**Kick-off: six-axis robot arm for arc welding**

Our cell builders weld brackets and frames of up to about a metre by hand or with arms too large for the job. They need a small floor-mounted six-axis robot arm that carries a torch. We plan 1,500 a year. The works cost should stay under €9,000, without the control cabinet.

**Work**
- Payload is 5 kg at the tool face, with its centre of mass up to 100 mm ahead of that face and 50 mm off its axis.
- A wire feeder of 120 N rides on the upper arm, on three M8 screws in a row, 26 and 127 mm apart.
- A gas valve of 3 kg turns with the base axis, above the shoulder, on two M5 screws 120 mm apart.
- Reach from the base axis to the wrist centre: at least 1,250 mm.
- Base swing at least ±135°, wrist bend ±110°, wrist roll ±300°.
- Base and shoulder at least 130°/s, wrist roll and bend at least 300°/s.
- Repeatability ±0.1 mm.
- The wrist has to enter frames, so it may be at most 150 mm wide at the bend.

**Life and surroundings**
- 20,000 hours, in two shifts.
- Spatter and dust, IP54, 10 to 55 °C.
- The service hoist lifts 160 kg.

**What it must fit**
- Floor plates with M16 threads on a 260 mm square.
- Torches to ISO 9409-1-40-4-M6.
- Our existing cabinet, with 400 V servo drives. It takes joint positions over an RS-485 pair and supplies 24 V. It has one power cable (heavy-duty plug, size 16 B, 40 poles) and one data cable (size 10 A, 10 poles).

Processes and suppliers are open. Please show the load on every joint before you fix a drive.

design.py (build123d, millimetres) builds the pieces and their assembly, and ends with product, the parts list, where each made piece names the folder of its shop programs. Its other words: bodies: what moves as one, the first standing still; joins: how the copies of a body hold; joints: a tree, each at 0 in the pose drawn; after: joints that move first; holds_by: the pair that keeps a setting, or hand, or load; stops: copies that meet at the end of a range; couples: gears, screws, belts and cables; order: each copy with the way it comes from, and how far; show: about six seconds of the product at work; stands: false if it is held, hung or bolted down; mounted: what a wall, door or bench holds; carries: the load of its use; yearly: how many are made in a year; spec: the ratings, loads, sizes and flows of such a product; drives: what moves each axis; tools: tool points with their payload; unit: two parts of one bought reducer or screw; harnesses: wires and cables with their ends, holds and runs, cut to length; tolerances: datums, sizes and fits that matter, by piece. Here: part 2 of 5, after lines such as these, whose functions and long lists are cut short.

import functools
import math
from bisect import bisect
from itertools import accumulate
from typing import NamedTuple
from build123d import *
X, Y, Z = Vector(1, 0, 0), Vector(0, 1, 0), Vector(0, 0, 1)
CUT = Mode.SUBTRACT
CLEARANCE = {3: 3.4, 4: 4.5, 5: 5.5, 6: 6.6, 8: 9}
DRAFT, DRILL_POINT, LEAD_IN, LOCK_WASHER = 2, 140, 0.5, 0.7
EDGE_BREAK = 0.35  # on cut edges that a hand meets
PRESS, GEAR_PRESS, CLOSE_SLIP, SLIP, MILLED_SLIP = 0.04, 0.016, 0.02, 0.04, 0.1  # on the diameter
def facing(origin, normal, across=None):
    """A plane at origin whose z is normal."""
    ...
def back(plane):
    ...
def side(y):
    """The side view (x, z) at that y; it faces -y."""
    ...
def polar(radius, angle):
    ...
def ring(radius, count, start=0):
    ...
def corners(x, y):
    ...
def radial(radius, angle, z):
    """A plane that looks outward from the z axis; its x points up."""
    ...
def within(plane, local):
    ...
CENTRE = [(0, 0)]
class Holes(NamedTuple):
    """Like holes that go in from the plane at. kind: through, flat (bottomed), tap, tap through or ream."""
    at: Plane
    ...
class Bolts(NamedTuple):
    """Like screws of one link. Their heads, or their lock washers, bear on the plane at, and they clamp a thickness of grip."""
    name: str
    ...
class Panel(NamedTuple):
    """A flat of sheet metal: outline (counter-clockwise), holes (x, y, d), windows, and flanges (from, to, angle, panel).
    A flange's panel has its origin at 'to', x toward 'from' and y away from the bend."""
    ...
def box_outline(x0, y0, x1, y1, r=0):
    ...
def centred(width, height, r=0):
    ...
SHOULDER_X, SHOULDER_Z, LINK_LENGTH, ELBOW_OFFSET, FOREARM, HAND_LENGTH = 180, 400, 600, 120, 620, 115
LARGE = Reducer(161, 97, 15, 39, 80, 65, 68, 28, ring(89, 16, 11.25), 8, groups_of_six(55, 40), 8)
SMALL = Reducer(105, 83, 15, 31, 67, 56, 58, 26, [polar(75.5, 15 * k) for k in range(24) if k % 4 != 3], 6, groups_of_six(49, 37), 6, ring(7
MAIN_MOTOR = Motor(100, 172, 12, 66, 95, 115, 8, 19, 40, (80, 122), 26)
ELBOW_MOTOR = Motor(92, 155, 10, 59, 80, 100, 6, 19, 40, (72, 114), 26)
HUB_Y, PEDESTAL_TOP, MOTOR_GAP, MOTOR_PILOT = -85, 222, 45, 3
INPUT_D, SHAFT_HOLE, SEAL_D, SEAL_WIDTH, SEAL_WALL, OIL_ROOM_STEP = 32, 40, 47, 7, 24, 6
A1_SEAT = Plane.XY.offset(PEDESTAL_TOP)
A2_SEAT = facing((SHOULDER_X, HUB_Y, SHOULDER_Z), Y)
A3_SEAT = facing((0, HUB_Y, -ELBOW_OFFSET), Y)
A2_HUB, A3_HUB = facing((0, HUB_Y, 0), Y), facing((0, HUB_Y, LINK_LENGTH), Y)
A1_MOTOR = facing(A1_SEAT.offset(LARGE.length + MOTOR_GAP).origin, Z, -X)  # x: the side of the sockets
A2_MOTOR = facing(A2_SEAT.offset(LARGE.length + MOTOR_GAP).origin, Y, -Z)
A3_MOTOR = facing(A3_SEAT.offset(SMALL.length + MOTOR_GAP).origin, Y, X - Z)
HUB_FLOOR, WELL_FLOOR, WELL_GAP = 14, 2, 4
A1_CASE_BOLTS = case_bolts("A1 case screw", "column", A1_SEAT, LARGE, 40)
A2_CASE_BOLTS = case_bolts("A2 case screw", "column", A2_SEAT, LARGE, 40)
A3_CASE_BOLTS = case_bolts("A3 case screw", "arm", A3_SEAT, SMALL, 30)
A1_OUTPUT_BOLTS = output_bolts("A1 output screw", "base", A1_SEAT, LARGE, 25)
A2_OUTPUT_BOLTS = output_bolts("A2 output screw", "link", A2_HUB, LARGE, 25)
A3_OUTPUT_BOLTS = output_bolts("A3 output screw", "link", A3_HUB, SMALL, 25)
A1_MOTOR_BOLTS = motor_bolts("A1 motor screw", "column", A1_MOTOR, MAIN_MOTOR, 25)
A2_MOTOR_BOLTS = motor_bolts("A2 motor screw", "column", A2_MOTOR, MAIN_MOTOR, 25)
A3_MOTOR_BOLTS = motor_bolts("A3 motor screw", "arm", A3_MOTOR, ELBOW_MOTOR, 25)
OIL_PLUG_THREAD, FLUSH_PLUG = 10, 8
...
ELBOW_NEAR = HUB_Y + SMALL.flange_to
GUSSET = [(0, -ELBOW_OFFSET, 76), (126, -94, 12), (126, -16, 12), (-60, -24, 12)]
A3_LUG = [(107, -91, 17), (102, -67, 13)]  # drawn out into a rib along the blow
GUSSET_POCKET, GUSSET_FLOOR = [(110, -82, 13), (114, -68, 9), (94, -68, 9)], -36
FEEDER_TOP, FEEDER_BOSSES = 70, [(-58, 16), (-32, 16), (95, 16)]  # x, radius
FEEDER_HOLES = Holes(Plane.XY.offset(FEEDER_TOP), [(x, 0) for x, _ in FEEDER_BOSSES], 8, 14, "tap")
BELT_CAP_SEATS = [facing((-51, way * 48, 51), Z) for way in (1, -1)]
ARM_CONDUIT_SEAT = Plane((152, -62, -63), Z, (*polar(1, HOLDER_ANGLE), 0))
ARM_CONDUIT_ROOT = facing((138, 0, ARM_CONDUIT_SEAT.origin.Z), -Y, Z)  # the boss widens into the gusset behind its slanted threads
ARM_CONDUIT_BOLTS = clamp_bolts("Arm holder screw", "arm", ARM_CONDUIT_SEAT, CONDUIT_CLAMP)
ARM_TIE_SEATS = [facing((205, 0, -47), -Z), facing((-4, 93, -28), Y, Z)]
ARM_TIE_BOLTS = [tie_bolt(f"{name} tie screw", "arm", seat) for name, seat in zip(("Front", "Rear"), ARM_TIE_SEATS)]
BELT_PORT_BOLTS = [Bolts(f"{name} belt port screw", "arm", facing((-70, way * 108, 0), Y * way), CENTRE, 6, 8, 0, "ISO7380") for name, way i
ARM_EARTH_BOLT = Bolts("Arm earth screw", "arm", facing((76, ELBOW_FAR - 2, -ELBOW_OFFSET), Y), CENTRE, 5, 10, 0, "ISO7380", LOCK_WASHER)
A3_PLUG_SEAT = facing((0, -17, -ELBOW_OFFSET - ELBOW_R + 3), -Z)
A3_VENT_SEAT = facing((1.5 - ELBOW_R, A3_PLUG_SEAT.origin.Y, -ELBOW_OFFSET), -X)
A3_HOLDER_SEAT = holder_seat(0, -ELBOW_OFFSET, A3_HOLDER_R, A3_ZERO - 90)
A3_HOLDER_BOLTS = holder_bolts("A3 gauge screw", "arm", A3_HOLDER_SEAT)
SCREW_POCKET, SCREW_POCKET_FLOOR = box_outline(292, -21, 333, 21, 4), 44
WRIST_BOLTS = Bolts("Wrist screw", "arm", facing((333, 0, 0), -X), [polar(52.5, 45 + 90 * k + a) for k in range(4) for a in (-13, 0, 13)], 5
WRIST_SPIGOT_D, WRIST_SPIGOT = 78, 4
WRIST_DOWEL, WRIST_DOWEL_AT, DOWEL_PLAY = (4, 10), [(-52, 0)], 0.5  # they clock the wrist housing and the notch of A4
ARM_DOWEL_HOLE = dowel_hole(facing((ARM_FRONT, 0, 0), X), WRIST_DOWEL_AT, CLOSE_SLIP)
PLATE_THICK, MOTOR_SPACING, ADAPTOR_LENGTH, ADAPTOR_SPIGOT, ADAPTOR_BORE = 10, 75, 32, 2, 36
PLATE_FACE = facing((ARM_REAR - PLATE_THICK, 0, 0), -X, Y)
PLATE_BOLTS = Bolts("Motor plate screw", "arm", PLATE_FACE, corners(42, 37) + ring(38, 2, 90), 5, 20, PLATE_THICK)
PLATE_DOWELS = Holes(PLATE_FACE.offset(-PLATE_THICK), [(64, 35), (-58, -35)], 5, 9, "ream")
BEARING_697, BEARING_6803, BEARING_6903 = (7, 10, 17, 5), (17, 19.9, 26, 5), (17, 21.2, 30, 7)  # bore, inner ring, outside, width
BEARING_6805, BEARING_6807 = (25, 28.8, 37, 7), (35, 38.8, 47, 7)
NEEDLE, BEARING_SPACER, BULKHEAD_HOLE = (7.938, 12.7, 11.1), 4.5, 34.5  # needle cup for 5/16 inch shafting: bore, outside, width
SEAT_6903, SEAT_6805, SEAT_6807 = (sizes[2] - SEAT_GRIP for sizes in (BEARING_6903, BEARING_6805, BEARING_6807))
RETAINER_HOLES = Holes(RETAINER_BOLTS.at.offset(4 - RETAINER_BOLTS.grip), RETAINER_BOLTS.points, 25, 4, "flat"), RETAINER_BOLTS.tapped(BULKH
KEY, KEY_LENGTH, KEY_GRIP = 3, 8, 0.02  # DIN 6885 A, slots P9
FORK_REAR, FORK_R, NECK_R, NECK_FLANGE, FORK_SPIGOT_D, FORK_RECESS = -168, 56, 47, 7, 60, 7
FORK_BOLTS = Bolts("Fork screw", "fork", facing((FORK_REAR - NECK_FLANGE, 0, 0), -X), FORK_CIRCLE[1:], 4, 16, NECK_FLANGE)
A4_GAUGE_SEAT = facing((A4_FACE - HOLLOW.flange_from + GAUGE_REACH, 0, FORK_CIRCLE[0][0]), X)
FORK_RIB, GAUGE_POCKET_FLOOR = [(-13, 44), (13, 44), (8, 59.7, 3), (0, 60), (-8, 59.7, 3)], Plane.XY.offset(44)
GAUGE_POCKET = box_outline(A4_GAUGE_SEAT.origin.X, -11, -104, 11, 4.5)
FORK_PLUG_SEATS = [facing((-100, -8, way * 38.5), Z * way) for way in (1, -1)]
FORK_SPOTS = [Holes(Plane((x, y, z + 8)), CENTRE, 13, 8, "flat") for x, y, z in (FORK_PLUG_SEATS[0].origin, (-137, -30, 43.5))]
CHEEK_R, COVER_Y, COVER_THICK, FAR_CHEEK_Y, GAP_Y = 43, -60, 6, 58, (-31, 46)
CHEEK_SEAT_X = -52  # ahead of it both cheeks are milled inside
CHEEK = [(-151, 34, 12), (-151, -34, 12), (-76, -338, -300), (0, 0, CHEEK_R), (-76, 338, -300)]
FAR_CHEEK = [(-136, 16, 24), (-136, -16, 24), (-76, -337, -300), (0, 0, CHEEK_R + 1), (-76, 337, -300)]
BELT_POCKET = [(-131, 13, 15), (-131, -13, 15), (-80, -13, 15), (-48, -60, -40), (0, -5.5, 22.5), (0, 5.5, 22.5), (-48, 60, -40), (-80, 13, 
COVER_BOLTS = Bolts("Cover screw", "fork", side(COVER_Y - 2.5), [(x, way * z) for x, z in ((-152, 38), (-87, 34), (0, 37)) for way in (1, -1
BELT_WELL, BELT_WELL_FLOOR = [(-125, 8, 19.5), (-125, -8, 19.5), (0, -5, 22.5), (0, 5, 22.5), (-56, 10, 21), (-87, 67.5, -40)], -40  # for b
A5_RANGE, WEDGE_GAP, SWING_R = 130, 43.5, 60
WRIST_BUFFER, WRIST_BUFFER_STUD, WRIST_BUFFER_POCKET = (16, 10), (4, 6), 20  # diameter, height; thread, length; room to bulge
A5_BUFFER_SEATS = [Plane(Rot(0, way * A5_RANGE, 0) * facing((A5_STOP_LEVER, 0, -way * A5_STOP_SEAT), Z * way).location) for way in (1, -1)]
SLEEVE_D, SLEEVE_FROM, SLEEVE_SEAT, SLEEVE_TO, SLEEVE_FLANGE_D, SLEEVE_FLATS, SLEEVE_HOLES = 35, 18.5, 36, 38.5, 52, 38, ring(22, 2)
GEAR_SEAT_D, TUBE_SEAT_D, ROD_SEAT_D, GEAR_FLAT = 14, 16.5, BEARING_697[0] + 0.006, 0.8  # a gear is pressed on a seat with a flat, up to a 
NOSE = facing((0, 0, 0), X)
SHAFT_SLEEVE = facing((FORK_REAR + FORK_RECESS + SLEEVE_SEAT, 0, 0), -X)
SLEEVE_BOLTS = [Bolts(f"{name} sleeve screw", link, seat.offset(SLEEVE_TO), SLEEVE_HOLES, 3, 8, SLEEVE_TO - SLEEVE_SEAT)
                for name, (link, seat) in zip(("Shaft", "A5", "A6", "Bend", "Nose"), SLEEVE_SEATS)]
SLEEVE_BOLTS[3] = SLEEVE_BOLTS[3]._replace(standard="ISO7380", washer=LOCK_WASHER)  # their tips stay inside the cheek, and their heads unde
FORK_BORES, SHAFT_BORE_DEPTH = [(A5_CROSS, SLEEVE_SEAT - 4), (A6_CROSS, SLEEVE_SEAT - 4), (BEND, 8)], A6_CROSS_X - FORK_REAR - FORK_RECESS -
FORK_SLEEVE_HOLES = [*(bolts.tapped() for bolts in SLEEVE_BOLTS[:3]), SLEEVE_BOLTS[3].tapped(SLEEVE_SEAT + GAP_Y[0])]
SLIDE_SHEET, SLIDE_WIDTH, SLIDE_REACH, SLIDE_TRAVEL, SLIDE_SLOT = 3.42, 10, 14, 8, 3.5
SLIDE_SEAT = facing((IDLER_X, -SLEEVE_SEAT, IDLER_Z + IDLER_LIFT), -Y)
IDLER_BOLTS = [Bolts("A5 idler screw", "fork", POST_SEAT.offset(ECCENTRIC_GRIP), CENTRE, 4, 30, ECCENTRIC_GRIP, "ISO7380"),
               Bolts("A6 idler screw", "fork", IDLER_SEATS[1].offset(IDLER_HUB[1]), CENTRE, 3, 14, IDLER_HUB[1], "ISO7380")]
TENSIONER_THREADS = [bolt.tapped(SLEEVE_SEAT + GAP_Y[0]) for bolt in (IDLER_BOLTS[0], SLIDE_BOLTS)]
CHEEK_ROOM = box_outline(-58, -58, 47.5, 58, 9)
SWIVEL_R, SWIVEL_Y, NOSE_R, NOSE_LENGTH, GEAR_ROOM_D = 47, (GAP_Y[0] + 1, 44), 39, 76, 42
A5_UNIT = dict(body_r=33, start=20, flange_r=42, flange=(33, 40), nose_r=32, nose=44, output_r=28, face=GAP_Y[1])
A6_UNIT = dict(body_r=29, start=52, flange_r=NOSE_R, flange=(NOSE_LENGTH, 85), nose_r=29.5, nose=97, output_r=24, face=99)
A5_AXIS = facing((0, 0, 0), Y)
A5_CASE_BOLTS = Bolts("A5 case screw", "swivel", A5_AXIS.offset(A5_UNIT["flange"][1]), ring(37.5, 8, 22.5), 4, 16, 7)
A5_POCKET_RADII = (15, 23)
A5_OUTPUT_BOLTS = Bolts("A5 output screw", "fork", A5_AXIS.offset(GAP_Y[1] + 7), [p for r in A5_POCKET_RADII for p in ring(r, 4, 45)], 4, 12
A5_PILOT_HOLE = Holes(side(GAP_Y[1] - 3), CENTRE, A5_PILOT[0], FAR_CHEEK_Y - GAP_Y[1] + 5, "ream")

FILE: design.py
A5_NOTCH, A5_NOTCH_LENGTH, A5_NOTCH_DEPTH = facing((0.5 - SWIVEL_R, 22, 0), -X, Y), 10, 1.8
A5_GAUGE_SEAT = facing(A5_NOTCH.origin, (Y - X).normalized(), Z).offset(GAUGE_REACH)
SWIVEL_PLUG_SEATS = [facing((0, 2, way * (SWIVEL_R - 1)), Z * way) for way in (1, -1)]
A6_CASE_BOLTS = Bolts("A6 case screw", "swivel", NOSE.offset(A6_UNIT["flange"][1]), ring(34, 8, 22.5), 4, 16, 9)
FLANGE_D, FLANGE_RECESS, FLANGE_CIRCLE, FLANGE_PILOT = 50, (25, 6), 40, (20, 3)  # ISO 9409-1-40-4-M6
FLANGE_BOLTS = Bolts("Flange screw", "flange", NOSE.offset(A6_UNIT["face"] + 9), [polar(18.5, a + b) for a in (90, 180, 270) for b in (-15, 15)], 4, 16, 9)
TOOL_HOLES = Holes(NOSE.offset(HAND_LENGTH), ring(FLANGE_CIRCLE / 2, 4, 45), 6, 10, "tap")
TOOL_PIN_HOLE = Holes(NOSE.offset(HAND_LENGTH), [(FLANGE_CIRCLE / 2, 0)], 6, 7, "ream")
FLANGE_DOWEL_AT, MARK_LENGTH, MARK_DEPTH = [polar(17.5, 21)], 8, 0.5  # two lines in a row tell the motor's turn in which A6 has its zero
FLANGE_MARK, CASE_MARK = radial(FLANGE_D / 2, 180, A6_UNIT["face"] + 2), radial(A6_UNIT["nose_r"], 180, A6_UNIT["nose"] - 2)


# ================================================================ sketches and features
def outline(points):
    """A polygon through (x, y) or (x, y, corner radius)."""
    face = Face(Wire.make_polygon([p[:2] for p in points]))
    for x, y, r in (p for p in points if len(p) > 2 and p[2]):
        face = face.fillet_2d(r, [face.vertices().sort_by_distance((x, y, 0))[0]])
    return face


def wrap(circles, grow=0):
    """The outline that a band takes counter-clockwise round circles (x, y, r); a negative radius presses it in."""
    circles = [(Vector(x, y), r + grow) for x, y, r in circles]
    if len(circles) == 1:
        return Face(Wire.make_circle(circles[0][1], Plane(circles[0][0])))
    pairs = list(zip(circles, circles[1:] + circles[:1]))
    normals = [(b - a).normalized().rotate(Axis.Z, -math.degrees(math.acos((ra - rb) / (b - a).length))) for (a, ra), (b, rb) in pairs]
    edges = []
    for k, ((a, ra), (b, rb)) in enumerate(pairs):
        before, after = normals[k - 1], normals[k]
        edges += [Edge.make_tangent_arc(a + before * ra, Z.cross(before), a + after * ra), Edge.make_line(a + after * ra, b + after * rb)]
    return Face(Wire(edges))


def disc(r, x=0, y=0):
    return wrap([(x, y, r)])


def pad(face, at, start, end, mode=Mode.ADD):
    """Extrudes a sketch on the plane at, between two heights."""
    extrude(at.offset(start) * face, end - start, dir=at.z_dir, mode=mode)


def spin(profile, at=Plane.XY, mode=Mode.ADD, angles=(0, 360)):
    """Revolves a profile of (radius, height) about the normal of the plane at."""
    section = Plane(at.location * Rot(0, 0, angles[0]) * Plane.XZ.location) * outline(profile)
    revolve(section, Axis(at.origin, at.z_dir), angles[1] - angles[0], mode=mode)


def tube(bore, outside, start, end, edge=0):
    """The profile of a tube or rod, with its outer edges broken."""
    r = outside / 2
    skin = [(r - edge, start), (r, start + edge), (r, end - edge), (r - edge, end)] if edge else [(r, start), (r, end)]
    return [(bore / 2, start), *skin, (bore / 2, end)]


def lean(height):
    return abs(height) * math.tan(math.radians(DRAFT))


def drafted(circles, near, far, edge=0, parting=0):
    """A cast body with the side outline of wrap(), from y = near to far, drafted both ways from the parting."""
    with BuildPart(mode=Mode.PRIVATE) as body:
        for y in (y for y in (near, far) if y != parting):
            loft([side(parting) * wrap(circles), side(y) * wrap(circles, -lean(y - parting))], ruled=True)
            if edge:
                fillet(body.edges().filter_by_position(Axis.Y, y - 0.01, y + 0.01), edge)
    return body.part


def blend(radius):
    """Rounds the inside corner between the last body and those before it."""
    fillet(edges(Select.NEW).sort_by(Axis.Y), radius)


def seat_bore(at, d, depth):
    """A bore with its lead-in, going in from the plane at."""
    spin([(0, 0), (d / 2 + LEAD_IN, 0), (d / 2, -LEAD_IN), (d / 2, -depth), (0, -depth)], at, CUT)


def drill(*patterns):
    cutters = []
    for holes in patterns:
        r, profile = holes.d / 2, [(0, -holes.depth)]
        if holes.kind in ("tap", "ream"):
            d, depth = holes.pilot if holes.kind == "tap" else (holes.d - 0.2, holes.depth + 1)
            profile = [(d / 2, -holes.depth), (d / 2, -depth), (0, -depth - d / 2 / math.tan(math.radians(DRILL_POINT / 2)))]
        cutter = Solid.revolve(Plane.XZ * outline([(0, 0), (r, 0), (r, -holes.depth), *profile]), 360, Axis.Z)
        cutters += [holes.at.location * Pos(*point) * cutter for point in holes.points]
    add(cutters, mode=CUT)


def groove(line, at, seal):
    """The groove for a sealing cord, along the outline of the face line."""
    outer, inner = (line.outer_wire().offset_2d(way * seal[1] / 2) for way in (1, -1))
    pad(Face(outer, [inner]), at, -seal[2], 0, CUT)


def seen_from(seat, holes):
    """The same holes in the coordinates of the piece that stands on seat."""
    return holes._replace(at=Plane(seat.location.inverse() * holes.at.location))


def spot_face(seat, d, height=8):
    return Holes(seat.offset(height), CENTRE, d, height, "flat")


def section(x, half_y, half_z, n):
    """The arm's outline across x. n: 2 an ellipse, 5 nearly square. Both halves lean in from the parting at y = 0."""
    edges, slope = [], lean(half_y) * min(n - 2, 0.75)
    for way in (1, -1):
        turns = [k * math.pi / 400 for k in range(401)]
        rise = [math.sin(t) ** (2 / n) if 0 < k < 400 else 0 for k, t in enumerate(turns)]
        fine = [Vector(x, way * half_y * r, (half_z - slope * r) * math.copysign(abs(math.cos(t)) ** (2 / n), math.cos(t))) for t, r in zip(turns, rise)]
        run = [0, *accumulate((b - a).length for a, b in zip(fine, fine[1:]))]
        spots = [(bisect(run, s := run[-1] * k / 16) - 1, s) for k in range(1, 16)]
        points = [fine[0], *(fine[i] + (fine[i + 1] - fine[i]) * ((s - run[i]) / (run[i + 1] - run[i])) for i, s in spots), fine[-1]]
        tangents = [Vector(0, end * way * half_y, -slope).normalized() * (run[-1] / 16) for end in (1, -1)]
        edges.append(Edge.make_spline(points, tangents, parameters=list(range(17)), scale=False))
    return Face(Wire(edges))


def even(rows, count=24):
    """Rows at even steps of x, on curves that pass through the given ones and never overshoot them."""
    rates = [[(v - u) / (b[0] - a[0]) for u, v in zip(a, b)] for a, b in zip(rows, rows[1:])]
    slopes = [rates[0], *([2 * p * q / (p + q) if p * q > 0 else 0 for p, q in zip(a, b)] for a, b in zip(rates, rates[1:])), rates[-1]]
    for i in range(count):
        x = rows[0][0] + (rows[-1][0] - rows[0][0]) * i / (count - 1)
        k = min(bisect([row[0] for row in rows], x), len(rows) - 1) - 1
        h = rows[k + 1][0] - rows[k][0]
        t = (x - rows[k][0]) / h
        yield [(1 + 2 * t) * (1 - t) ** 2 * a + t * (1 - t) ** 2 * h * p + t * t * (3 - 2 * t) * b + t * t * (t - 1) * h * q
               for a, b, p, q in zip(rows[k], rows[k + 1], slopes[k], slopes[k + 1])]


def flange_plane(at, start, end):
    return within(at, Plane((*end, 0), Vector(*start) - Vector(*end), Z))


def bent(at, start, end, angle, thick):
    """The plane of the flange that is folded up from that edge of a panel."""
    height = 2 * thick if angle > 0 else -thick
    return Plane(flange_plane(at, start, end).location * Pos(0, 0, height) * Rot(angle, 0, 0) * Pos(0, 0, -height))


def fold(panel, thick, at=Plane.XY):
    """Adds a panel that lies on the plane at, and its flanges. The inner bend radius is one thickness."""
    openings = [*(disc(d / 2, x, y) for x, y, d in panel.holes), *map(outline, panel.windows)]
    pad(Face(outline(panel.outline).outer_wire(), [face.outer_wire() for face in openings]), at, 0, thick)
    for start, end, angle, child in panel.flanges:
        edge, height = flange_plane(at, start, end), 2 * thick if angle > 0 else -thick
        cut_end = within(edge, Plane.XZ) * outline(box_outline(0, 0, math.dist(start, end), thick))
        revolve(cut_end, Axis(edge.offset(height).origin, edge.x_dir * math.copysign(1, angle)), abs(angle))
        fold(child, thick, bent(at, start, end, angle, thick))


def break_cut_edges(thick):
    """Breaks both edges along the outline of a piece of sheet."""
    across = lambda edge: abs(edge.length - thick) < 0.01
    cut = [face for face in faces() if any(map(across, face.edges()))]
    chamfer([edge for face in cut for edge in face.edges() if not across(edge) and not edge.is_closed], EDGE_BREAK)


def keyway(bore, start, end, at=Plane.XY, key=KEY):
    pad(outline(box_outline(0, -key / 2, bore / 2 + key / 2 + 0.2, key / 2)), at, start, end, CUT)


def key_outline(width, length=KEY_LENGTH):
    return wrap([(way * (length - width) / 2, 0, width / 2) for way in (1, -1)])


def key_seat(d, z):
    """The floor of a key's slot in a shaft along z."""
    return radial((d - KEY) / 2, 0, z)


def flat(d, start, end):
    """The driving flat of a seat along z."""
    pad(outline(box_outline(d / 2 - GEAR_FLAT, -d, d, d)), Plane.XY, start, end, CUT)


def flatted(d, grip=0):
    """The outline of a bore for such a seat."""
    return disc((d - grip) / 2) - outline(box_outline(d / 2 - GEAR_FLAT, -d, d, d))


def dowel_slot(at, point):
    """A dowel beside a spigot only clocks the piece, so it lies in a short radial slot."""
    along = Vector(point).normalized() * DOWEL_PLAY
    pad(wrap([(point[0] + way * along.X, point[1] + way * along.Y, (WRIST_DOWEL[0] + CLOSE_SLIP) / 2) for way in (1, -1)]), at, -WRIST_DOWEL[1] / 2 - 1, 0, CUT)


def vee(at, length, depth):
    """A notch of 90 degrees along the x of the plane at."""
    pad(outline([(0, -depth), (depth + 1, 1), (-depth - 1, 1)]), within(at, Plane.YZ), -length / 2, length / 2, CUT)
    for way in (1, -1):
        spin([(0, -depth), (depth + 1, 1), (0, 1)], within(at, Plane((way * length / 2, 0, 0))), CUT, (-90 * way, 180 - 90 * way))


def holder_flat(seat):
    """The plane from which the flat for a gauge holder is milled along y, and its outline."""
    return Plane(seat.origin + Y * (GAUGE_FOOT[1] - GAUGE_STUD + 1), seat.z_dir, -Y), outline(box_outline(0, -34, 20, 34, 9))


# ================================================================ castings
def joint_room(unit, motor, reach, stock=0):
    """The profile of the cored room of a main joint: reducer, oil room, seal wall and the motor's well."""
    face, spigot, oil = unit.length + MOTOR_GAP, unit.spigot_r + CLOSE_SLIP / 2 - stock, unit.spigot_r - OIL_ROOM_STEP
    return [(0, unit.flange_to - stock), (spigot, unit.flange_to - stock), (spigot, unit.length + 2 - stock), (oil, unit.length + 2 - stock),
            (oil, face - SEAL_WALL, 5), (SHAFT_HOLE / 2 - stock, face - SEAL_WALL), (SHAFT_HOLE / 2 - stock, face + WELL_FLOOR),
            (motor.corner_r + WELL_GAP, face + WELL_FLOOR, 2), (motor.corner_r + WELL_GAP, reach), (0, reach)]


def motor_outline(motor, grow=0):
    return outline(centred(motor.square + 2 * grow, motor.square + 2 * grow, (motor.square / math.sqrt(2) - motor.corner_r) / (math.sqrt(2) - 1) + grow))


def joint_seats(seat, unit, motor_seat, motor, reach):
    """Cuts the room and the seats of reducer, lip seal and motor"""
    spin(joint_room(unit, motor, reach), seat, CUT)
    seat_bore(back(seat.offset(unit.flange_to)), 2 * unit.spigot_r + CLOSE_SLIP, 2)
    pad(motor_outline(motor, 1), motor_seat, 0, WELL_FLOOR + 1, CUT)
    seat_bore(motor_seat, motor.pilot_d, MOTOR_PILOT + 1)
    seat_bore(motor_seat.offset(-MOTOR_PILOT - 1), SEAL_D, SEAL_WIDTH + 3)


def oil_hole(seat, depth):
    return Holes(seat, CENTRE, OIL_PLUG_THREAD, 12, "tap"), Holes(seat, CENTRE, 8.5, depth)


def base_skin(stock=0):
    top = PEDESTAL_TOP + stock
    with BuildPart(mode=Mode.PRIVATE) as casting:
        loft([Plane.XY.offset(z) * outline(centred(size, size, FOOT_CORNER)) for z, size in ((-stock, FOOT + 3 * lean(stock)), (FOOT_THICK, FOOT - 2 * lean(FOOT_THICK)))], ruled=True)
        fillet(casting.edges().group_by(Axis.Z)[-1], 2)
        spin([(0, 1), (PEDESTAL_R + 9, 1), (PEDESTAL_R + 9, FOOT_THICK - 1), (PEDESTAL_R, FOOT_THICK + 1, 5), (PEDESTAL_TOP_R, top), (0, top)])
        inner = DRUM_R - DRUM_RING_WALL
        spin([(inner - 0.5, FOOT_THICK + 1, 4), (inner - 9, FOOT_THICK - 1), (inner - 9, 1), (DRUM_R + 0.3, 1), (DRUM_R - 0.35, DRUM_RING_TOP), (inner, DRUM_RING_TOP)])
        loft([BASE_CLAMP_SEAT.offset(z) * outline(box_outline(5, -half, 40, half)) for z, half in ((0, 14), (20, 15))], ruled=True, mode=CUT)
        loft([BASE_CLAMP_SEAT.offset(z) * outline(box_outline(-42, -half, 24, half)) for z, half in ((-10, 13.5), (0, 13))], ruled=True)
        for angle in GUIDE_LUG_ANGLES:
            spin([(0, 1), (GUIDE_LUG_R + 0.4, 1), (GUIDE_LUG_R - 0.6, GUIDE_LUG_TOP, 2), (0, GUIDE_LUG_TOP)], Plane((*polar(GUIDE_D / 2 - GUIDE_WALL - GUIDE_LUG_R, angle), 0)))
        for way in (1, -1):
            posts = [(1, POST_X[0] - 4, POST_X[1] + 4, POST_Y[0] - 4, POST_Y[1] + 6), (POST_TOP + stock, *POST_X, POST_Y[0], POST_Y[1] + 2)]
            loft([Plane.XY.offset(z) * outline(box_outline(x0, way * y0, x1, way * y1)) for z, x0, x1, y0, y1 in posts], ruled=True)
            toes = [(-stock, 1 + 2 * lean(stock)), (FOOT_THICK - 1, 0)]
            loft([Plane.XY.offset(z) * outline(box_outline(POST_X[0] - 7 - g, way * (POST_Y[0] - 8 - g), -140, way * (POST_Y[1] + 9 + g), 5)) for z, g in toes], ruled=True)
    return casting.part


def tongue_seat(way):
    wall = TONGUE_HALF + MILLED_SLIP / 2
    return Pos(sum(POST_X) / 2, way * (wall - 10)) * outline(centred(52, 20, 9))


def make_base_frame():
    with BuildPart() as base:
        add(base_skin())
        spin(PEDESTAL_ROOM, mode=CUT)
        for way in (1, -1):
            pad(outline(box_outline(POST_X[0] - 10, way * POST_Y[1], POST_X[1] + 10, way * (POST_Y[1] + 10))), Plane.XY, POST_SEAT_FROM, POST_TOP, CUT)
            pad(tongue_seat(way), Plane.XY.offset(POST_TOP), -TONGUE_DEPTH - 2, 0, CUT)
        seat_bore(A1_SEAT, 2 * LARGE.pilot_r, SUMP_DEPTH)
        groove(disc(DECK_SEAL_R), A1_SEAT, LID_SEAL)
        for holes in A1_DRAIN_HOLES:
            drill(holes)
        drill(ANCHOR_SPOTS, A1_OUTPUT_BOLTS.sunk(16, 3), *BONDING_HOLES)
        drill(ANCHOR_HOLES, FOOT_PIN_HOLES, A1_OUTPUT_BOLTS.clear(), BASE_CLAMP_BOLTS.tapped(), BRIDGE_BOLTS.tapped(), BASE_EARTH_BOLTS.tapped(),
              *(bolts.tapped() for bolts in (*HOUSING_BOLTS, TRAY_BOLTS, *GUIDE_BOLTS)), *(bolt.tapped(DRUM_RING_WALL + 1) for bolt in DRUM_BOLTS))
    return base.part


def column_skin(stock=0):
    bottom = DISC_FROM - stock
    block = lambda x0, x1, top: [(x0 + 6, 212, 12), (x1 - 6, 212, 12), (x1 - 6, top - 6, 12), (x0 + 6, top - 6, 12)]
    with BuildPart(mode=Mode.PRIVATE) as skin:
        spin([(0, 180), (DISC_R + 0.65, 180), (DISC_R - 1, DISC_TO, 6), (*CONE_FOOT, 14), (*CONE_TOP, 4), (0, CONE_TOP[1] + 3)], facing((0, 0, 0), Z, Y - X))
        add(drafted(COLUMN_WEB, BARREL_NEAR + 3, BARREL_FAR - 8, 6))
        blend(8)
        for boss, radius in ((drafted(A2_REAR_PAD, LUG_Y, 0, 5), 5), (drafted(block(*BRACKET_PAD), 0, BRACKET_Y + 12), 5), (drafted(block(GUARD_X + 2, -140, GUARD_PAD_TOP - 4), *GUARD_PAD_Y, 3), 3)):
            add(boss)
            blend(radius)
        split(bisect_by=side(BRACKET_Y + stock))
        spin([(0, BARREL_NEAR - stock), (BARREL_R - 1.5, BARREL_NEAR - stock), (BARREL_R, 0), (BARREL_R - 2, BARREL_FAR, 12), (0, BARREL_FAR)], A2_SEAT.offset(-HUB_Y))
        add(drafted(A2_FRONT_LUG, LUG_Y, 0, 8))
        add(drafted(block(*NEAR_PAD), -BRACKET_Y - 1, 0, 2))
        split(bisect_by=Plane.XY.offset(bottom))
    return skin.part


def column_pockets(mode, bottom=DISC_FROM):
    """The cable slot, the two pockets under the disc and the hollow of the web"""
    inner, outer, *angles = CABLE_SLOT
    spin([(inner, bottom), (outer, bottom), (outer, 286), (inner, 286)], mode=mode, angles=angles)
    for angles in UNDERSIDE_POCKETS:
        spin([(inner + 2, bottom), (outer - 7, bottom), (outer - 7, 252, 6), (inner + 2, 264, 6)], mode=mode, angles=angles)
    pad(outline([(WEB_ROOM[-1][0], bottom), (WEB_ROOM[0][0], bottom), *WEB_ROOM]), side(0), -WEB_ROOM_Y[1], -WEB_ROOM_Y[0], mode)


COLUMN_SPOTS = [spot_face(A1_PLUG_SEAT, 18, 14), spot_face(A2_PLUG_SEAT, 18), spot_face(A1_GAUGE_SEAT, 18), EARTH_BOLTS.sunk(18, 8), spot_face(COLUMN_TIE_SEAT, 30, 14)]
COLUMN_OIL_HOLES = [*oil_hole(A1_PLUG_SEAT, 24), *oil_hole(A2_PLUG_SEAT, 39), *plug_holes(A2_DRAIN_SEAT, 58, 3)]
ARM_OIL_HOLES, A3_VENT_HOLES = oil_hole(A3_PLUG_SEAT, 28), plug_holes(A3_VENT_SEAT, 29)
A1_GAUGE_HOLES = gauge_holes(A1_GAUGE_SEAT, GAUGE_REACH)


def dog_outline(grow=0):
    x, y, flare = DOG_SIZE[0] / 2 - 5, DOG_SIZE[1] / 2 - 5 / math.cos(math.radians(DOG_FLARE)), math.tan(math.radians(DOG_FLARE))
    return wrap([(a * x, b * (y + a * x * flare), 5) for a, b in corners(1, 1)], grow)


def guard_pad_cut():
    """Faces the guard's pad, and chamfers its two upright edges."""
    run_out, room = 6, 28
    near, far = ([(GUARD_X, y - way * GUARD_PAD_BREAK), (GUARD_X + run_out, y + way * (run_out - GUARD_PAD_BREAK), 9), (GUARD_X + run_out, y + way * room, 9),
                  (GUARD_X - room, y + way * room, 9)] for y, way in zip(GUARD_PAD_Y, (-1, 1)))
    return outline(far + near[::-1])


def make_column():
    with BuildPart() as column:
        add(column_skin())
        column_pockets(CUT)
        spin(tube(0, 2 * LARGE.flange_r + 4, -10, LARGE.flange_to), A1_SEAT, CUT)
        joint_seats(A1_SEAT, LARGE, A1_MOTOR, MAIN_MOTOR, CONE_TOP[1] + 40 - PEDESTAL_TOP)
        joint_seats(A2_SEAT, LARGE, A2_MOTOR, MAIN_MOTOR, BARREL_FAR - HUB_Y)
        pad(outline(CONDUIT_SEAT), Plane.XY, CONDUIT_SEAT_Z, 285, CUT)
        pad(guard_pad_cut(), Plane.XY, DISC_FROM, GUARD_PAD_TOP + 6, CUT)
        pad(dog_outline(MILLED_SLIP / 2), DOG_SEAT, 0, DOG_SUNK, CUT)
        pad(*holder_flat(A2_HOLDER_SEAT)[::-1], 0, GAUGE_FOOT[1] + 2, CUT)
        drill(*COLUMN_SPOTS)
        drill(*(bolts.tapped() for bolts in (A1_CASE_BOLTS, A2_CASE_BOLTS, A1_MOTOR_BOLTS, A2_MOTOR_BOLTS, COLUMN_CLAMP_BOLTS, CONDUIT_BRACKET_BOLTS,
                                             BRACKET_BOLTS, GUARD_BOLTS, DOG_BOLTS, EARTH_BOLTS, A2_HOLDER_BOLTS, WELL_COVER_BOLTS)),
              COLUMN_TIE_BOLT.tapped(12), NEAR_PAD_HOLES, *WEB_HOLES)
        for holes in (*COLUMN_OIL_HOLES, *A1_GAUGE_HOLES):
            drill(holes)
    return column.part


def link_slices(shift=0):
    """Slices the crown away toward both hubs."""
    for arc in (LOWER_SLICE, UPPER_SLICE):
        a, b, c = (Vector(-150, y + shift, z) for z, y in arc)
        beyond = Wire.make_polygon([c, Vector(c.X, -220, c.Z), Vector(a.X, -220, a.Z), a], close=False)
        extrude(Face(Wire([Edge.make_three_point_arc(a, b, c), *beyond.edges()])), 300, dir=X, mode=CUT)


def link_skin(stock=0):
    with BuildPart(mode=Mode.PRIVATE) as skin:
        loft([side(y) * wrap(LINK_OUTLINE, -inset) for y, inset in LINK_CROWN])
        link_slices()
        add(drafted(LINK_OUTLINE, LINK_PARTING, LINK_INNER, 4, LINK_PARTING))
        for hub, r in ((A2_HUB, LOWER_HUB_R), (A3_HUB, UPPER_HUB_R)):
            spin([(0, stock), (r - 7, stock), (r - 5, LINK_INNER - HUB_Y - 1), (0, LINK_INNER - HUB_Y - 1)], hub)
        for z, x0, x1 in LINK_STOPS:
            rows = ((LINK_INNER - 1, stock, 13), (HUB_Y - 2, stock / 2, 12))
            loft([side(y) * outline(box_outline(x0 - more, z - h, x1 + more, z + h)) for y, more, h in rows], ruled=True)
        for z in LINK_CLAMP_Z:
            add(drafted([(-26, z, 15), (26, z, 15)], LINK_CLAMP_Y - stock, -160, parting=-160))
        add(drafted([RIM_BOSS], RIM_BOSS_Y, LINK_INNER - 2, 2, LINK_PARTING))
        for seat in LINK_NOTCHES:
            foot = LINK_INNER - 1 - seat.origin.Y
            spin([(0, foot), (NOTCH_BOSS_R + 1, foot), (NOTCH_BOSS_R, stock / 2), (0, stock / 2)], seat)
    return skin.part

def link_room():
    """The cored hollow, which opens into the lower hub's pocket"""
    with BuildPart(mode=Mode.PRIVATE) as room:
        loft([side(y) * wrap(LINK_OUTLINE, -inset) for y, inset in ((LINK_INNER - LINK_WALL, 10), (-143, 13), (-160, 24), (-174, 45))])
        link_slices(LINK_WALL)
        pad(outline(centred(400, 500)), Plane.XY, *LINK_ROOM, Mode.INTERSECT)
        pad(outline(LINK_THREAD_PAD), side(-168), 0, 30, CUT)
        pad(outline(box_outline(-30, -152, 30, -126, 10)), Plane.XY, 50, LINK_ROOM[0] + 5)
    return room.part


def hub_pocket(r):
    """The profile of a hub's pocket as cast. The screws' seat is milled into its floor, and runs out in the fillet."""
    return [(0, -CAST_HUB_FLOOR), (r, -CAST_HUB_FLOOR, POCKET_FILLET), (r + 3, -100), (0, -100)]


def make_link_arm():
    with BuildPart() as link:
        add(link_skin())
        add(link_room(), mode=CUT)
        for hub, r, unit in ((A2_HUB, LOWER_POCKET_R, LARGE), (A3_HUB, UPPER_POCKET_R, SMALL)):
            spin(hub_pocket(r), hub, CUT)
            pad(disc(r - POCKET_LEDGE), hub, -CAST_HUB_FLOOR - POCKET_FILLET, -HUB_FLOOR, CUT)
            seat_bore(hub, 2 * unit.pilot_r, HUB_FLOOR)
        for seat in LINK_CLAMP_SEATS:
            pad(outline(centred(100, LINK_CLAMP_SEAT)), seat, 0, 6, CUT)
        for seat in LINK_NOTCHES:
            vee(seat, NOTCH_BOSS_R, NOTCH)
        drill(spot_face(LINK_CAP_SEAT, 40), Holes(LINK_CAP_SEAT, CENTRE, CAP_HOLE, LINK_WALL), LINK_SPARE_SPOTS)
        drill(A2_OUTPUT_BOLTS.clear(), A3_OUTPUT_BOLTS.clear(), *(bolts.tapped() for bolts in LINK_CLAMP_BOLTS), *buffer_holes(LINK_BUFFER_SEATS), LINK_SPARE_HOLES)
    return link.part


def arm_skin(stock=0):
    with BuildPart(mode=Mode.PRIVATE) as skin:
        loft([section(*row) for row in even(ARM_ROWS)])
        add(drafted(GUSSET, ELBOW_NEAR + 1, GUSSET_FAR, 6))
        blend(GUSSET_BLEND)
        with BuildPart():
            for x, r in FEEDER_BOSSES:
                spin([(0, 36), (r + 1.5, 36), (r, FEEDER_TOP + stock), (0, FEEDER_TOP + stock * 1.3)], facing((x, 0, 0), Z, -Y))
        blend(4)
        pad(outline(box_outline(ARM_REAR - stock, -120, ARM_FRONT + stock, 120)), Plane.XY, -2 * ELBOW_OFFSET, 100, Mode.INTERSECT)
        spin([(0, ELBOW_NEAR - stock), (ELBOW_R - 2, ELBOW_NEAR - stock), (ELBOW_R, 0), (ELBOW_R - 1.5, ELBOW_FAR, 3), (0, ELBOW_FAR)], A3_SEAT.offset(-HUB_Y))
        add(drafted(A3_LUG, LUG_Y, -10, 5, parting=-10))
        x, y, z = ARM_TIE_SEATS[1].origin
        add(drafted([(x, z, 15)], 40, y, parting=40))
        holder_boss = [ARM_CONDUIT_SEAT * outline(centred(72, 28, 5)), ARM_CONDUIT_ROOT * outline(centred(77, 52, 5))]
        loft(holder_boss, ruled=True)
    return skin.part


def arm_room():
    """The cored hollows: the belt room, and the tube ahead of the bulkhead"""
    with BuildPart(mode=Mode.PRIVATE) as room:
        loft([section(*row) for row in even(ARM_ROOM_ROWS)])
        spin(tube(0, 2 * ELBOW_R + 16, -30, SMALL.flange_to + 22), A3_SEAT, CUT)
        pad(outline(centred(*BELT_ROOM, 24)), Plane.YZ, ARM_REAR - 5, BULKHEAD[0] - 2)
        pad(disc(13), Plane.YZ, BULKHEAD[0] - 3, BULKHEAD[1] + 1)
    return room.part


def screw_pocket_planes():
    return [Plane(Rot(45 + 90 * k, 0, 0)).offset(SCREW_POCKET_FLOOR) for k in range(4)]


def make_arm_housing():
    bulkhead = facing((BULKHEAD[0], 0, 0), -X)
    with BuildPart() as arm:
        add(arm_skin())
        add(arm_room(), mode=CUT)
        pad(wrap(GUSSET_POCKET), side(0), -ELBOW_FAR, -GUSSET_FLOOR, CUT)
        spin(tube(0, 2 * ELBOW_R - 2, -40, SMALL.flange_to), A3_SEAT, CUT)
        joint_seats(A3_SEAT, SMALL, A3_MOTOR, ELBOW_MOTOR, ELBOW_FAR - HUB_Y)
        drill(spot_face(bulkhead, 46), Holes(bulkhead, CENTRE, BULKHEAD_HOLE, 14))
        seat_bore(bulkhead, SEAT_6805, BEARING_6805[3])
        drill(*RETAINER_HOLES)
        seat_bore(facing((ARM_FRONT, 0, 0), X), WRIST_SPIGOT_D, WRIST_SPIGOT + 1)
        for floor in screw_pocket_planes():
            pad(outline(SCREW_POCKET), floor, 0, 20, CUT)
        pad(*holder_flat(A3_HOLDER_SEAT)[::-1], 0, GAUGE_FOOT[1] + 2, CUT)
        drill(spot_face(A3_PLUG_SEAT, 18), spot_face(ARM_EARTH_BOLT.at, 32), spot_face(ARM_TIE_SEATS[0], 30), *(spot_face(seat, 40) for seat in BELT_CAP_SEATS),
              *(spot_face(bolt.at, 16) for bolt in BELT_PORT_BOLTS))
        drill(*(bolts.tapped() for bolts in (A3_CASE_BOLTS, A3_MOTOR_BOLTS, PLATE_BOLTS, ARM_CONDUIT_BOLTS, ARM_TIE_BOLTS[1], ARM_EARTH_BOLT, A3_HOLDER_BOLTS)),
              ARM_TIE_BOLTS[0].tapped(8), *(bolt.tapped(14) for bolt in BELT_PORT_BOLTS),
              *(Holes(seat, CENTRE, CAP_HOLE, 26) for seat in BELT_CAP_SEATS), WRIST_BOLTS.clear(), FEEDER_HOLES, PLATE_DOWELS, ARM_DOWEL_HOLE)
        for holes in (*ARM_OIL_HOLES, *A3_VENT_HOLES):
            drill(holes)
    return arm.part


def fork_skin(stock=0):
    with BuildPart(mode=Mode.PRIVATE) as skin:
        near = [(x, z, r + lean(COVER_Y)) for x, z, r in CHEEK]
        add(drafted(near, COVER_Y - stock, 0))
        add(drafted(FAR_CHEEK, 0, FAR_CHEEK_Y, 5))
        spin([(0, FORK_REAR - stock), (FORK_R, FORK_REAR - stock), (FORK_R, -140, 30), (38, -92, 60), (30, -60), (0, -60)], NOSE)
        pad(outline(FORK_RIB), Plane.YZ, FORK_REAR - stock, A4_GAUGE_SEAT.origin.X + 3)
    return skin.part


def fork_gap(stock=0):
    """The side outline of the room in which the swivel housing swings."""
    along, across = Vector(*polar(1, A5_RANGE)), Vector(*polar(1, A5_RANGE + 90))
    far = along * 110 + across * (WEDGE_GAP - stock)
    near = far - along * ((far.X + SWING_R - stock) / along.X)
    return [(60, far.Y), (far.X, far.Y), (near.X, near.Y), (near.X, -near.Y), (far.X, -far.Y), (60, -far.Y)]


def nose_reliefs(mode):
    """Scallops in the near cheek, for the nose at both ends of its swing."""
    for way in (1, -1):
        spin([(0, 44), (35, 44), (NOSE_R + 2, 62), (NOSE_R + 2, 100), (0, 100)], Plane(Rot(0, way * (A5_RANGE + 1), 0) * NOSE.location), mode)


def a5_screw_pockets():
    return [wrap([(*polar(r, 45 + 90 * k), 5) for r in A5_POCKET_RADII]) for k in range(4)]


A4_GAUGE_HOLES, A5_GAUGE_HOLES = gauge_holes(A4_GAUGE_SEAT, A4_GAUGE_SEAT.origin.X - FORK_REAR), (spot_face(A5_GAUGE_SEAT, 16, 17), *gauge_holes(A5_GAUGE_SEAT, 28))
FORK_PLUG_HOLES, SWIVEL_PLUG_HOLES = ([holes for seat in seats for holes in plug_holes(seat, 27, above)] for seats, above in ((FORK_PLUG_SEATS, 5), (SWIVEL_PLUG_SEATS, 2)))
A5_BUFFER_POCKETS, A5_BUFFER_HOLES = [spot_face(seat, WRIST_BUFFER_POCKET) for seat in A5_BUFFER_SEATS], buffer_holes(A5_BUFFER_SEATS, *WRIST_BUFFER_STUD)


def make_fork():
    with BuildPart() as fork:
        add(fork_skin())
        pad(outline(fork_gap()), side(0), 3 - GAP_Y[1], -GAP_Y[0], CUT)
        pad(outline(box_outline(CHEEK_SEAT_X, 0, SWING_R, GAP_Y[1])), Plane.XY, -FORK_R, FORK_R, CUT)
        nose_reliefs(CUT)
        pad(outline(centred(400, 200)), side(COVER_Y), 0, 10, CUT)
        pad(wrap(BELT_POCKET), side(-SLEEVE_SEAT), 0, 30, CUT)
        pad(wrap(BELT_WELL), side(BELT_WELL_FLOOR), 0, 30, CUT)
        pad(outline(GAUGE_POCKET), GAUGE_POCKET_FLOOR, 0, 20, CUT)
        seat_bore(facing((FORK_REAR, 0, 0), -X), FORK_SPIGOT_D, FORK_RECESS)
        seat_bore(SHAFT_SLEEVE.offset(SLEEVE_SEAT), SLEEVE_D, SHAFT_BORE_DEPTH)
        for seat, depth in FORK_BORES:
            seat_bore(seat.offset(SLEEVE_SEAT), SLEEVE_D, depth)
        for pocket in a5_screw_pockets():
            pad(pocket, A5_OUTPUT_BOLTS.at, 0, 10, CUT)
        drill(FORK_BOLTS.tapped(), COVER_BOLTS.tapped(), A5_OUTPUT_BOLTS.clear(), *TENSIONER_THREADS, *FORK_SLEEVE_HOLES, A5_PILOT_HOLE, *FORK_SPOTS, *A5_BUFFER_POCKETS)
        for holes in (*A4_GAUGE_HOLES, *A5_GAUGE_HOLES, *FORK_PLUG_HOLES, *A5_BUFFER_HOLES):
            drill(holes)
    return fork.part


def swivel_skin(stock=0):
    near, far = SWIVEL_Y[0] - stock, SWIVEL_Y[1] + stock
    with BuildPart(mode=Mode.PRIVATE) as skin:
        spin([(0, 20), (33, 20), (33, 47), (NOSE_R, 63, 20), (NOSE_R, NOSE_LENGTH + stock), (0, NOSE_LENGTH + stock)], NOSE)
        spin([(0, -50), (SWIVEL_R - 3, -50), (SWIVEL_R, 0), (SWIVEL_R - 1, far), (0, far)], A5_AXIS)
        blend(3)
        pad(outline(CHEEK_ROOM), side(near), 0, 30, CUT)
    return skin.part


def make_swivel_housing():
    with BuildPart() as swivel:
        add(swivel_skin())
        flange = A5_UNIT["flange"][0]
        spin(tube(0, 2 * A5_UNIT["flange_r"] + 1, flange, SWIVEL_Y[1]), A5_AXIS, CUT)
        seat_bore(A5_AXIS.offset(flange), 2 * A5_UNIT["body_r"], flange - A5_UNIT["start"] + 0.5)
        spin(tube(0, GEAR_ROOM_D, *SWIVEL_Y), A5_AXIS, CUT)
        seat_bore(side(SWIVEL_Y[0]), SEAT_6807, -SWIVEL_Y[0] - SLEEVE_FROM)
        seat_bore(NOSE.offset(NOSE_LENGTH), 2 * A6_UNIT["body_r"], NOSE_LENGTH - A6_UNIT["start"] + 0.5)
        pad(sleeve_flange(0.5), NOSE, SLEEVE_SEAT, A6_UNIT["start"], CUT)
        seat_bore(NOSE.offset(SLEEVE_SEAT), SLEEVE_D, SLEEVE_SEAT - 10)
        drill(A5_CASE_BOLTS.tapped(), A6_CASE_BOLTS.tapped(), SLEEVE_BOLTS[4].tapped())
        vee(A5_NOTCH, A5_NOTCH_LENGTH, A5_NOTCH_DEPTH)
        for holes in SWIVEL_PLUG_HOLES:
            drill(holes)
    return swivel.part


def sleeve_flange(grow=0):
    return wrap([(way * (SLEEVE_FLANGE_D - SLEEVE_FLATS) / 2, 0, SLEEVE_FLATS / 2) for way in (1, -1)], grow)


def box_skin(size, pad_length, stock=0):
    """The outside of a connection box, with a flat pad on its -x side."""
    width, length, depth = size
    levels = [(z, 0.75 * lean(1) * (depth - z)) for z in (-stock, depth + stock)]
    with BuildPart(mode=Mode.PRIVATE) as skin:
        loft([Plane.XY.offset(z) * outline(centred(width - 2 * inset, length - 2 * inset, BOX_CORNER)) for z, inset in levels], ruled=True)
        loft([Plane.XY.offset(z) * outline(box_outline(-width / 2 - stock * (1.5 - inset / 2.5), inset - pad_length / 2, 4 - width / 2, pad_length / 2 - inset)) for z, inset in levels], ruled=True)
    return skin.part


def box_room(size, bosses=(), stock=0, gland_pad=False):
    """The inside of a connection box, between its corner posts. bosses: x, y, height"""
    def rim(z):
        x, y = (across / 2 - 0.75 * lean(1) * (size[2] - z) for across in size[:2])
        post = lambda wall: [(x - wall, y - BOX_POST, 2.5), (x - BOX_POST, y - BOX_POST, 4.5), (x - BOX_POST, y - BOX_WALL, 2.5)]
        return Plane.XY.offset(z) * outline([(a * u, b * v, r) for a, b in corners(1, 1) for u, v, r in post(BOX_WALL if a > 0 else PAD_WALL - 1.5)[::a * b]])
    with BuildPart(mode=Mode.PRIVATE) as room:
        loft([rim(BOX_FLOOR), rim(size[2] + stock + 1)], ruled=True)
        fillet(room.edges().group_by(Axis.Z)[0], 2)
        for x, y, height in bosses:
            spin([(0, 1), (4.5, 1), (4, height + stock), (0, height + stock)], Plane((x, y, 0)), CUT)
        if gland_pad:
            levels = [(z, 2 + 0.75 * lean(1) * (size[2] - z)) for z in (1, size[2] + 6)]
            loft([Plane((-size[0] / 2, 0, z)) * outline(centred(2 * (GLAND_WALL + more), GLAND_PAD_LENGTH + 2 * more, 2.5)) for z, more in levels], ruled=True, mode=CUT)
    return room.part


def gland_flat():
    return Pos(GLAND_WALL + 10 - POWER_BOX[0] / 2, 0) * outline(centred(20, GLAND_PAD_LENGTH + 28, 9))


def lid_seal_line(size):
    """Along the middle of a box's wall, and inside the lid's screws."""
    x, y, step = (size[0] - BOX_WALL) / 2, (size[1] - BOX_WALL) / 2, BOX_POST - BOX_WALL
    return outline([(a * u, b * v, r) for a, b in corners(1, 1) for u, v, r in [(x, y - step, 5), (x - step, y - step, 4), (x - step, y, 5)][::a * b]])


BOARD_BOSSES = [tuple(BOARD_IN_BOX.from_local_coords(point)) for point in BOARD_HOLES]
DATA_BOX_HOLES = [seen_from(DATA_SEAT, holes) for holes in (DATA_LID_BOLTS.tapped(), BOARD_BOLTS.tapped(), DATA_BOX_BOLTS.tapped(BOX_FLOOR), DATA_CONNECTOR_BOLTS.tapped(PAD_WALL + 1),
                                                            DATA_ENTRY, *(Holes(seat, CENTRE, PROBE_THREAD, PAD_WALL + 1, "tap through") for seat in (PROBE_SEAT, VENT_SEAT)))]
POWER_BOX_HOLES = [seen_from(POWER_SEAT, holes) for holes in (POWER_LID_BOLTS.tapped(), NECK_BOLTS.tapped(GLAND_WALL), Holes(NECK_SEAT, CENTRE, GLAND_THREAD, GLAND_WALL, "tap through"),
                                                              EARTH_BAR_BOLTS.tapped(BOX_FLOOR))]


def make_data_box():
    with BuildPart() as box:
        add(box_skin(DATA_BOX, DATA_PAD_LENGTH))
        add(box_room(DATA_BOX, BOARD_BOSSES), mode=CUT)
        groove(lid_seal_line(DATA_BOX), Plane.XY.offset(DATA_BOX[2]), LID_SEAL)
        pad(outline(centred(*DATA_CONNECTOR["window"], 4.5)), Plane(DATA_SEAT.location.inverse() * DATA_CONNECTOR_SEAT.location), -PAD_WALL - 1, 0, CUT)
        drill(*DATA_BOX_HOLES)
    return box.part


def make_power_box():
    with BuildPart() as box:
        add(box_skin(POWER_BOX, POWER_PAD_LENGTH))
        add(box_room(POWER_BOX, gland_pad=True), mode=CUT)
        pad(gland_flat(), Plane.XY, GLAND_FLAT_FROM, POWER_BOX[2], CUT)
        groove(lid_seal_line(POWER_BOX), Plane.XY.offset(POWER_BOX[2]), LID_SEAL)
        drill(*POWER_BOX_HOLES)
    return box.part


# ================================================================ sheet metal
def drum_shell(start):
    """The half of the drum that begins at that angle."""
    with BuildPart() as shell:
        spin(tube(2 * DRUM_R, 2 * (DRUM_R + DRUM_SHEET), DRUM_FROM, DRUM_TO), angles=(start + DRUM_GAP, start + 180 - DRUM_GAP))
        spin(tube(DRUM_R, 3 * DRUM_R, *DRUM_WINDOW[2:]), mode=CUT, angles=DRUM_WINDOW[:2])
        break_cut_edges(DRUM_SHEET)
        drill(*(bolt.clear(3) for bolt in DRUM_BOLTS), Holes(DRUM_CAP_SEAT, CENTRE, DRUM_CAP_HOLE, 3))
    return shell.part


def make_drum_shell_front():
    return drum_shell(DRUM_SEAM - 180)


def make_drum_shell_rear():
    return drum_shell(DRUM_SEAM)


def make_glide_liner():
    with BuildPart() as liner:
        spin(tube(2 * LINER_R, 2 * DRUM_R, *LINER_Z), angles=(LINER_FROM, LINER_FROM + LINER_ARC))
        drill(Holes(DRUM_CAP_SEAT, CENTRE, LINER_HOLE, DRUM_SHEET + LINER_SHEET + 1))
    return liner.part


def make_glide_tray():
    with BuildPart() as tray:
        spin(box_outline(TRAY_RADII[0], FOOT_THICK, TRAY_RADII[1], LOOP_PAD_TOP), angles=TRAY_ANGLES)
        fillet(tray.edges().filter_by(Axis.Z), 3)
        drill(TRAY_BOLTS.clear())
    return tray.part


def well_cover_outline():
    holes = [disc(CLEARANCE[WELL_COVER_BOLTS.d] / 2, *point) for point in WELL_COVER_BOLTS.points]
    return (disc(WELL_COVER_R) - motor_outline(MAIN_MOTOR, 1) - disc(*WELL_COVER_NOTCH) - holes).face()


def make_well_cover():
    with BuildPart() as cover:
        pad(well_cover_outline(), Plane.XY, 0, WELL_COVER_SHEET)
    return cover.part


def holes_on(plane, *patterns):
    """Holes as a panel on that plane lists them."""
    return [(*tuple(plane.to_local_coords(holes.at.from_local_coords(point)))[:2], holes.d) for holes in patterns for point in holes.points]


def housing_panel():
    """The sloping back of the connection housing, with floor, roof and both sides folded from it."""
    t, at = HOUSING_SHEET, SLOPE.offset(-HOUSING_SHEET)
    half = HOUSING_HALF - 2 * t
    top, bottom = (way * (SLOPE_LENGTH / 2 - 2 * t * math.tan(math.radians(90 - way * HOUSING_SLOPE) / 2)) for way in (1, -1))

    def flange(start, end, angle, points, *patterns):
        plane = bent(at, start, end, angle, t)
        far = [tuple(plane.to_local_coords(Vector(point)))[:2] for point in points]
        return start, end, angle, Panel([(0, 0), (math.dist(start, end), 0), *(far if far[0][0] > far[-1][0] else far[::-1])], holes_on(plane, *patterns))

    both = lambda points, z: [(x, y, z) for x, y in points] + [(x, -y, z) for x, y in points[::-1]]
    edge, notch = half - t, STOP_X - STOP_WIDTH / 2 - 1.5
    flanges = [flange((-edge, bottom), (edge, bottom), -90 - HOUSING_SLOPE, both([(POST_X[0] - 8, edge)], HOUSING_BOTTOM)),
               flange((edge, top), (-edge, top), -90 + HOUSING_SLOPE, both([(-129, edge), (-148, 70), (-159, 37), (-163, STOP_HALF + 2), (notch, STOP_HALF + 2)], HOUSING_TOP))]
    for way, bolts, more in ((1, HOUSING_BOLTS[0], []), (-1, HOUSING_BOLTS[1], [NECK_BOLTS.clear(), Holes(NECK_SEAT, CENTRE, NECK_BORE, t)])):
        start, end = [(-way * half, top - t), (-way * half, bottom + t)][::way]
        rim = [(HOUSING_TOP_X + 8, HOUSING_TOP - t), (HOUSING_FRONT, HOUSING_TOP - t), (HOUSING_FRONT, HOUSING_BOTTOM + t), (HOUSING_TOP_X - 66, HOUSING_BOTTOM + t)]
        flanges.append(flange(start, end, -90, [(x, way * HOUSING_HALF, z) for x, z in rim], bolts.clear(), *more))
    return Panel(box_outline(-half, bottom, half, top), holes_on(at, DATA_BOX_BOLTS.clear(), DATA_ENTRY._replace(d=GLAND_THREAD + 4)), [], flanges), t, at


def bracket_panel():
    """The upright of the stainless bracket, then shelf, riser, top and lip."""
    t, width = BRACKET_SHEET, BRACKET_X[1] - BRACKET_X[0]
    strip = lambda length, angle=0, child=None, holes=(): Panel(box_outline(0, 0, width, length), holes, [], [((width, length), (0, length), angle, child)] if child else [])
    across = BRACKET_STEP_Y - BRACKET_LIP_Y - 4 * t
    top = strip(across, -90, strip(BRACKET_LIP - 2 * t), [(x, across / 2, 5.5) for x in (24, width - 24)])
    shelf = strip(BRACKET_Y - BRACKET_STEP_Y - 2 * t, 90, strip(BRACKET_TOP - BRACKET_SHELF - 3 * t, -90, top))
    at, (rear, front) = facing((0, BRACKET_Y, 0), Y, -X), [(-x, BRACKET_SHELF - 2 * t) for x in BRACKET_X]
    rim = [(-BRACKET_PAD[1], DISC_FROM, 4), (-BRACKET_PAD[0], DISC_FROM, 4), (rear[0], rear[1] - 16), rear, front, (front[0], front[1] - 16)]
    return Panel(rim, holes_on(at, BRACKET_BOLTS.clear()), [], [(rear, front, -90, shelf)]), t, at

def guard_panel():
    t, at = GUARD_SHEET, facing((GUARD_X, 0, 0), -X, -Y)
    roof = Panel([(0, 0), (GUARD_Y[1] - GUARD_Y[0], 0), (GUARD_Y[1] - GUARD_Y[0], GUARD_FRONT - GUARD_X, 4), (34, GUARD_FRONT - GUARD_X, 4), (0, 24, 4)])
    near, far = (-GUARD_Y[0], GUARD_TOP - 2 * t), (-GUARD_Y[1], GUARD_TOP - 2 * t)
    return Panel([(far[0], DISC_FROM + 6, 4), (near[0], DISC_FROM + 6, 4), near, far], holes_on(at, GUARD_BOLTS.clear()), [], [(near, far, -90, roof)]), t, at


def data_lid_panel():
    return Panel(centred(*DATA_BOX[:2], BOX_CORNER), holes_on(DATA_SEAT, DATA_LID_BOLTS.clear())), DATA_LID_SHEET, Plane.XY


def power_lid_panel():
    return Panel(centred(*POWER_BOX[:2], BOX_CORNER), holes_on(POWER_SEAT, POWER_LID_BOLTS.clear()), [centred(*POWER_CONNECTOR["window"][::-1], 2)]), POWER_LID_SHEET, Plane.XY


def conduit_bracket_panel():
    return CONDUIT_BRACKET, CONDUIT_BRACKET_SHEET, Plane.XY.offset(CONDUIT_SEAT_Z)


POWER_LID_THREADS = seen_from(POWER_SEAT.offset(POWER_BOX[2]), POWER_CONNECTOR_BOLTS.tapped(POWER_LID_SHEET))
CONDUIT_BRACKET_THREADS = COLUMN_CONDUIT_BOLTS.tapped(CONDUIT_BRACKET_SHEET)


def sheet_piece(panel, *threads):
    with BuildPart() as piece:
        fold(*panel)
        if threads:
            drill(*threads)
    return piece.part


def make_connection_housing():
    return sheet_piece(housing_panel())


def make_column_bracket():
    with BuildPart() as bracket:
        fold(*bracket_panel())
        break_cut_edges(BRACKET_SHEET)
    return bracket.part


def make_cable_guard():
    return sheet_piece(guard_panel())


def make_data_lid():
    return sheet_piece(data_lid_panel())


def make_power_lid():
    return sheet_piece(power_lid_panel(), POWER_LID_THREADS)


def make_conduit_bracket():
    return sheet_piece(conduit_bracket_panel(), CONDUIT_BRACKET_THREADS)


IDLER_THREAD = seen_from(SLIDE_SEAT, IDLER_BOLTS[1].tapped(SLIDE_SHEET))


def slide_outline():
    slot = wrap([(0, -SLIDE_REACH - shift, SLIDE_SLOT / 2) for shift in (0, SLIDE_TRAVEL)])
    return (outline(box_outline(-SLIDE_WIDTH / 2, -SLIDE_REACH - SLIDE_TRAVEL - 4.5, SLIDE_WIDTH / 2, SLIDE_WIDTH / 2, 3)) - slot).face()


def make_idler_slide():
    with BuildPart() as slide:
        pad(slide_outline(), Plane.XY, 0, SLIDE_SHEET)
        drill(IDLER_THREAD)
    return slide.part


def make_resolver_board():
    return sheet_piece((Panel(centred(*BOARD_SIZE), [(*point, 3.2) for point in BOARD_HOLES]), BOARD_THICK))


# ================================================================ milled pieces
def bridge_outline(stock=0):
    half = [(TONGUE_HALF + stock, POST_TOP - TONGUE_DEPTH), (TONGUE_HALF + stock, POST_TOP - stock, stock), (STOP_BAR_HALF, POST_TOP - stock), (STOP_BAR_HALF, POST_TOP + STOP_BAR),
            (STOP_HALF, POST_TOP + STOP_BAR, 4), (STOP_HALF, STOP_TOP + stock)]
    return outline(half + [(-y, *rest) for y, *rest in half[::-1]])


def make_stop_bridge():
    with BuildPart() as bridge:
        pad(bridge_outline(), Plane.YZ.offset(STOP_X), -STOP_WIDTH / 2, STOP_WIDTH / 2)
        drill(BRIDGE_BOLTS.clear(), BRIDGE_BOLTS.sunk(14, STOP_BAR - BRIDGE_BOLTS.grip), *buffer_holes(A1_BUFFER_SEATS))
        vee(A1_NOTCH, STOP_WIDTH / 2, NOTCH)
    return bridge.part


def make_stop_dog():
    with BuildPart() as dog:
        pad(dog_outline(), DOG_SEAT, 0, DOG_SIZE[2])
        drill(DOG_BOLTS.clear(), DOG_BOLTS.sunk(14, DOG_SIZE[2] - DOG_BOLTS.grip))
    return dog.part


HOLDER_FOOT, HOLDER_EYE = (box_outline(-GAUGE_STUD, -width / 2, length - GAUGE_STUD, width / 2, 2) for width, length in (GAUGE_FOOT[:2], (GAUGE_D + 4, GAUGE_STUD)))
HOLDER_HEIGHT, GAUGE_IN_HOLDER = GAUGE_RISE + GAUGE_D / 2 + 1, facing((0, 0, GAUGE_RISE), X)
HOLDER_HOLES = seen_from(A2_HOLDER_SEAT, A2_HOLDER_BOLTS.clear()), Holes(GAUGE_IN_HOLDER, CENTRE, GAUGE_THREAD, GAUGE_STUD, "tap through")


def make_gauge_holder():
    with BuildPart() as holder:
        pad(outline(HOLDER_FOOT), Plane.XY, 0, GAUGE_FOOT[2])
        pad(outline(HOLDER_EYE), Plane.XY, 0, HOLDER_HEIGHT)
        drill(*HOLDER_HOLES)
    return holder.part


PLATE_FRONT = back(PLATE_FACE.offset(-PLATE_THICK))
PLATE_BEARING_SEAT, PLATE_SHAFT_HOLE = (BEARING_6803[2] + CLOSE_SLIP / 2, BEARING_6803[3] + 0.5), 23  # the outer ring slides as the arm warms
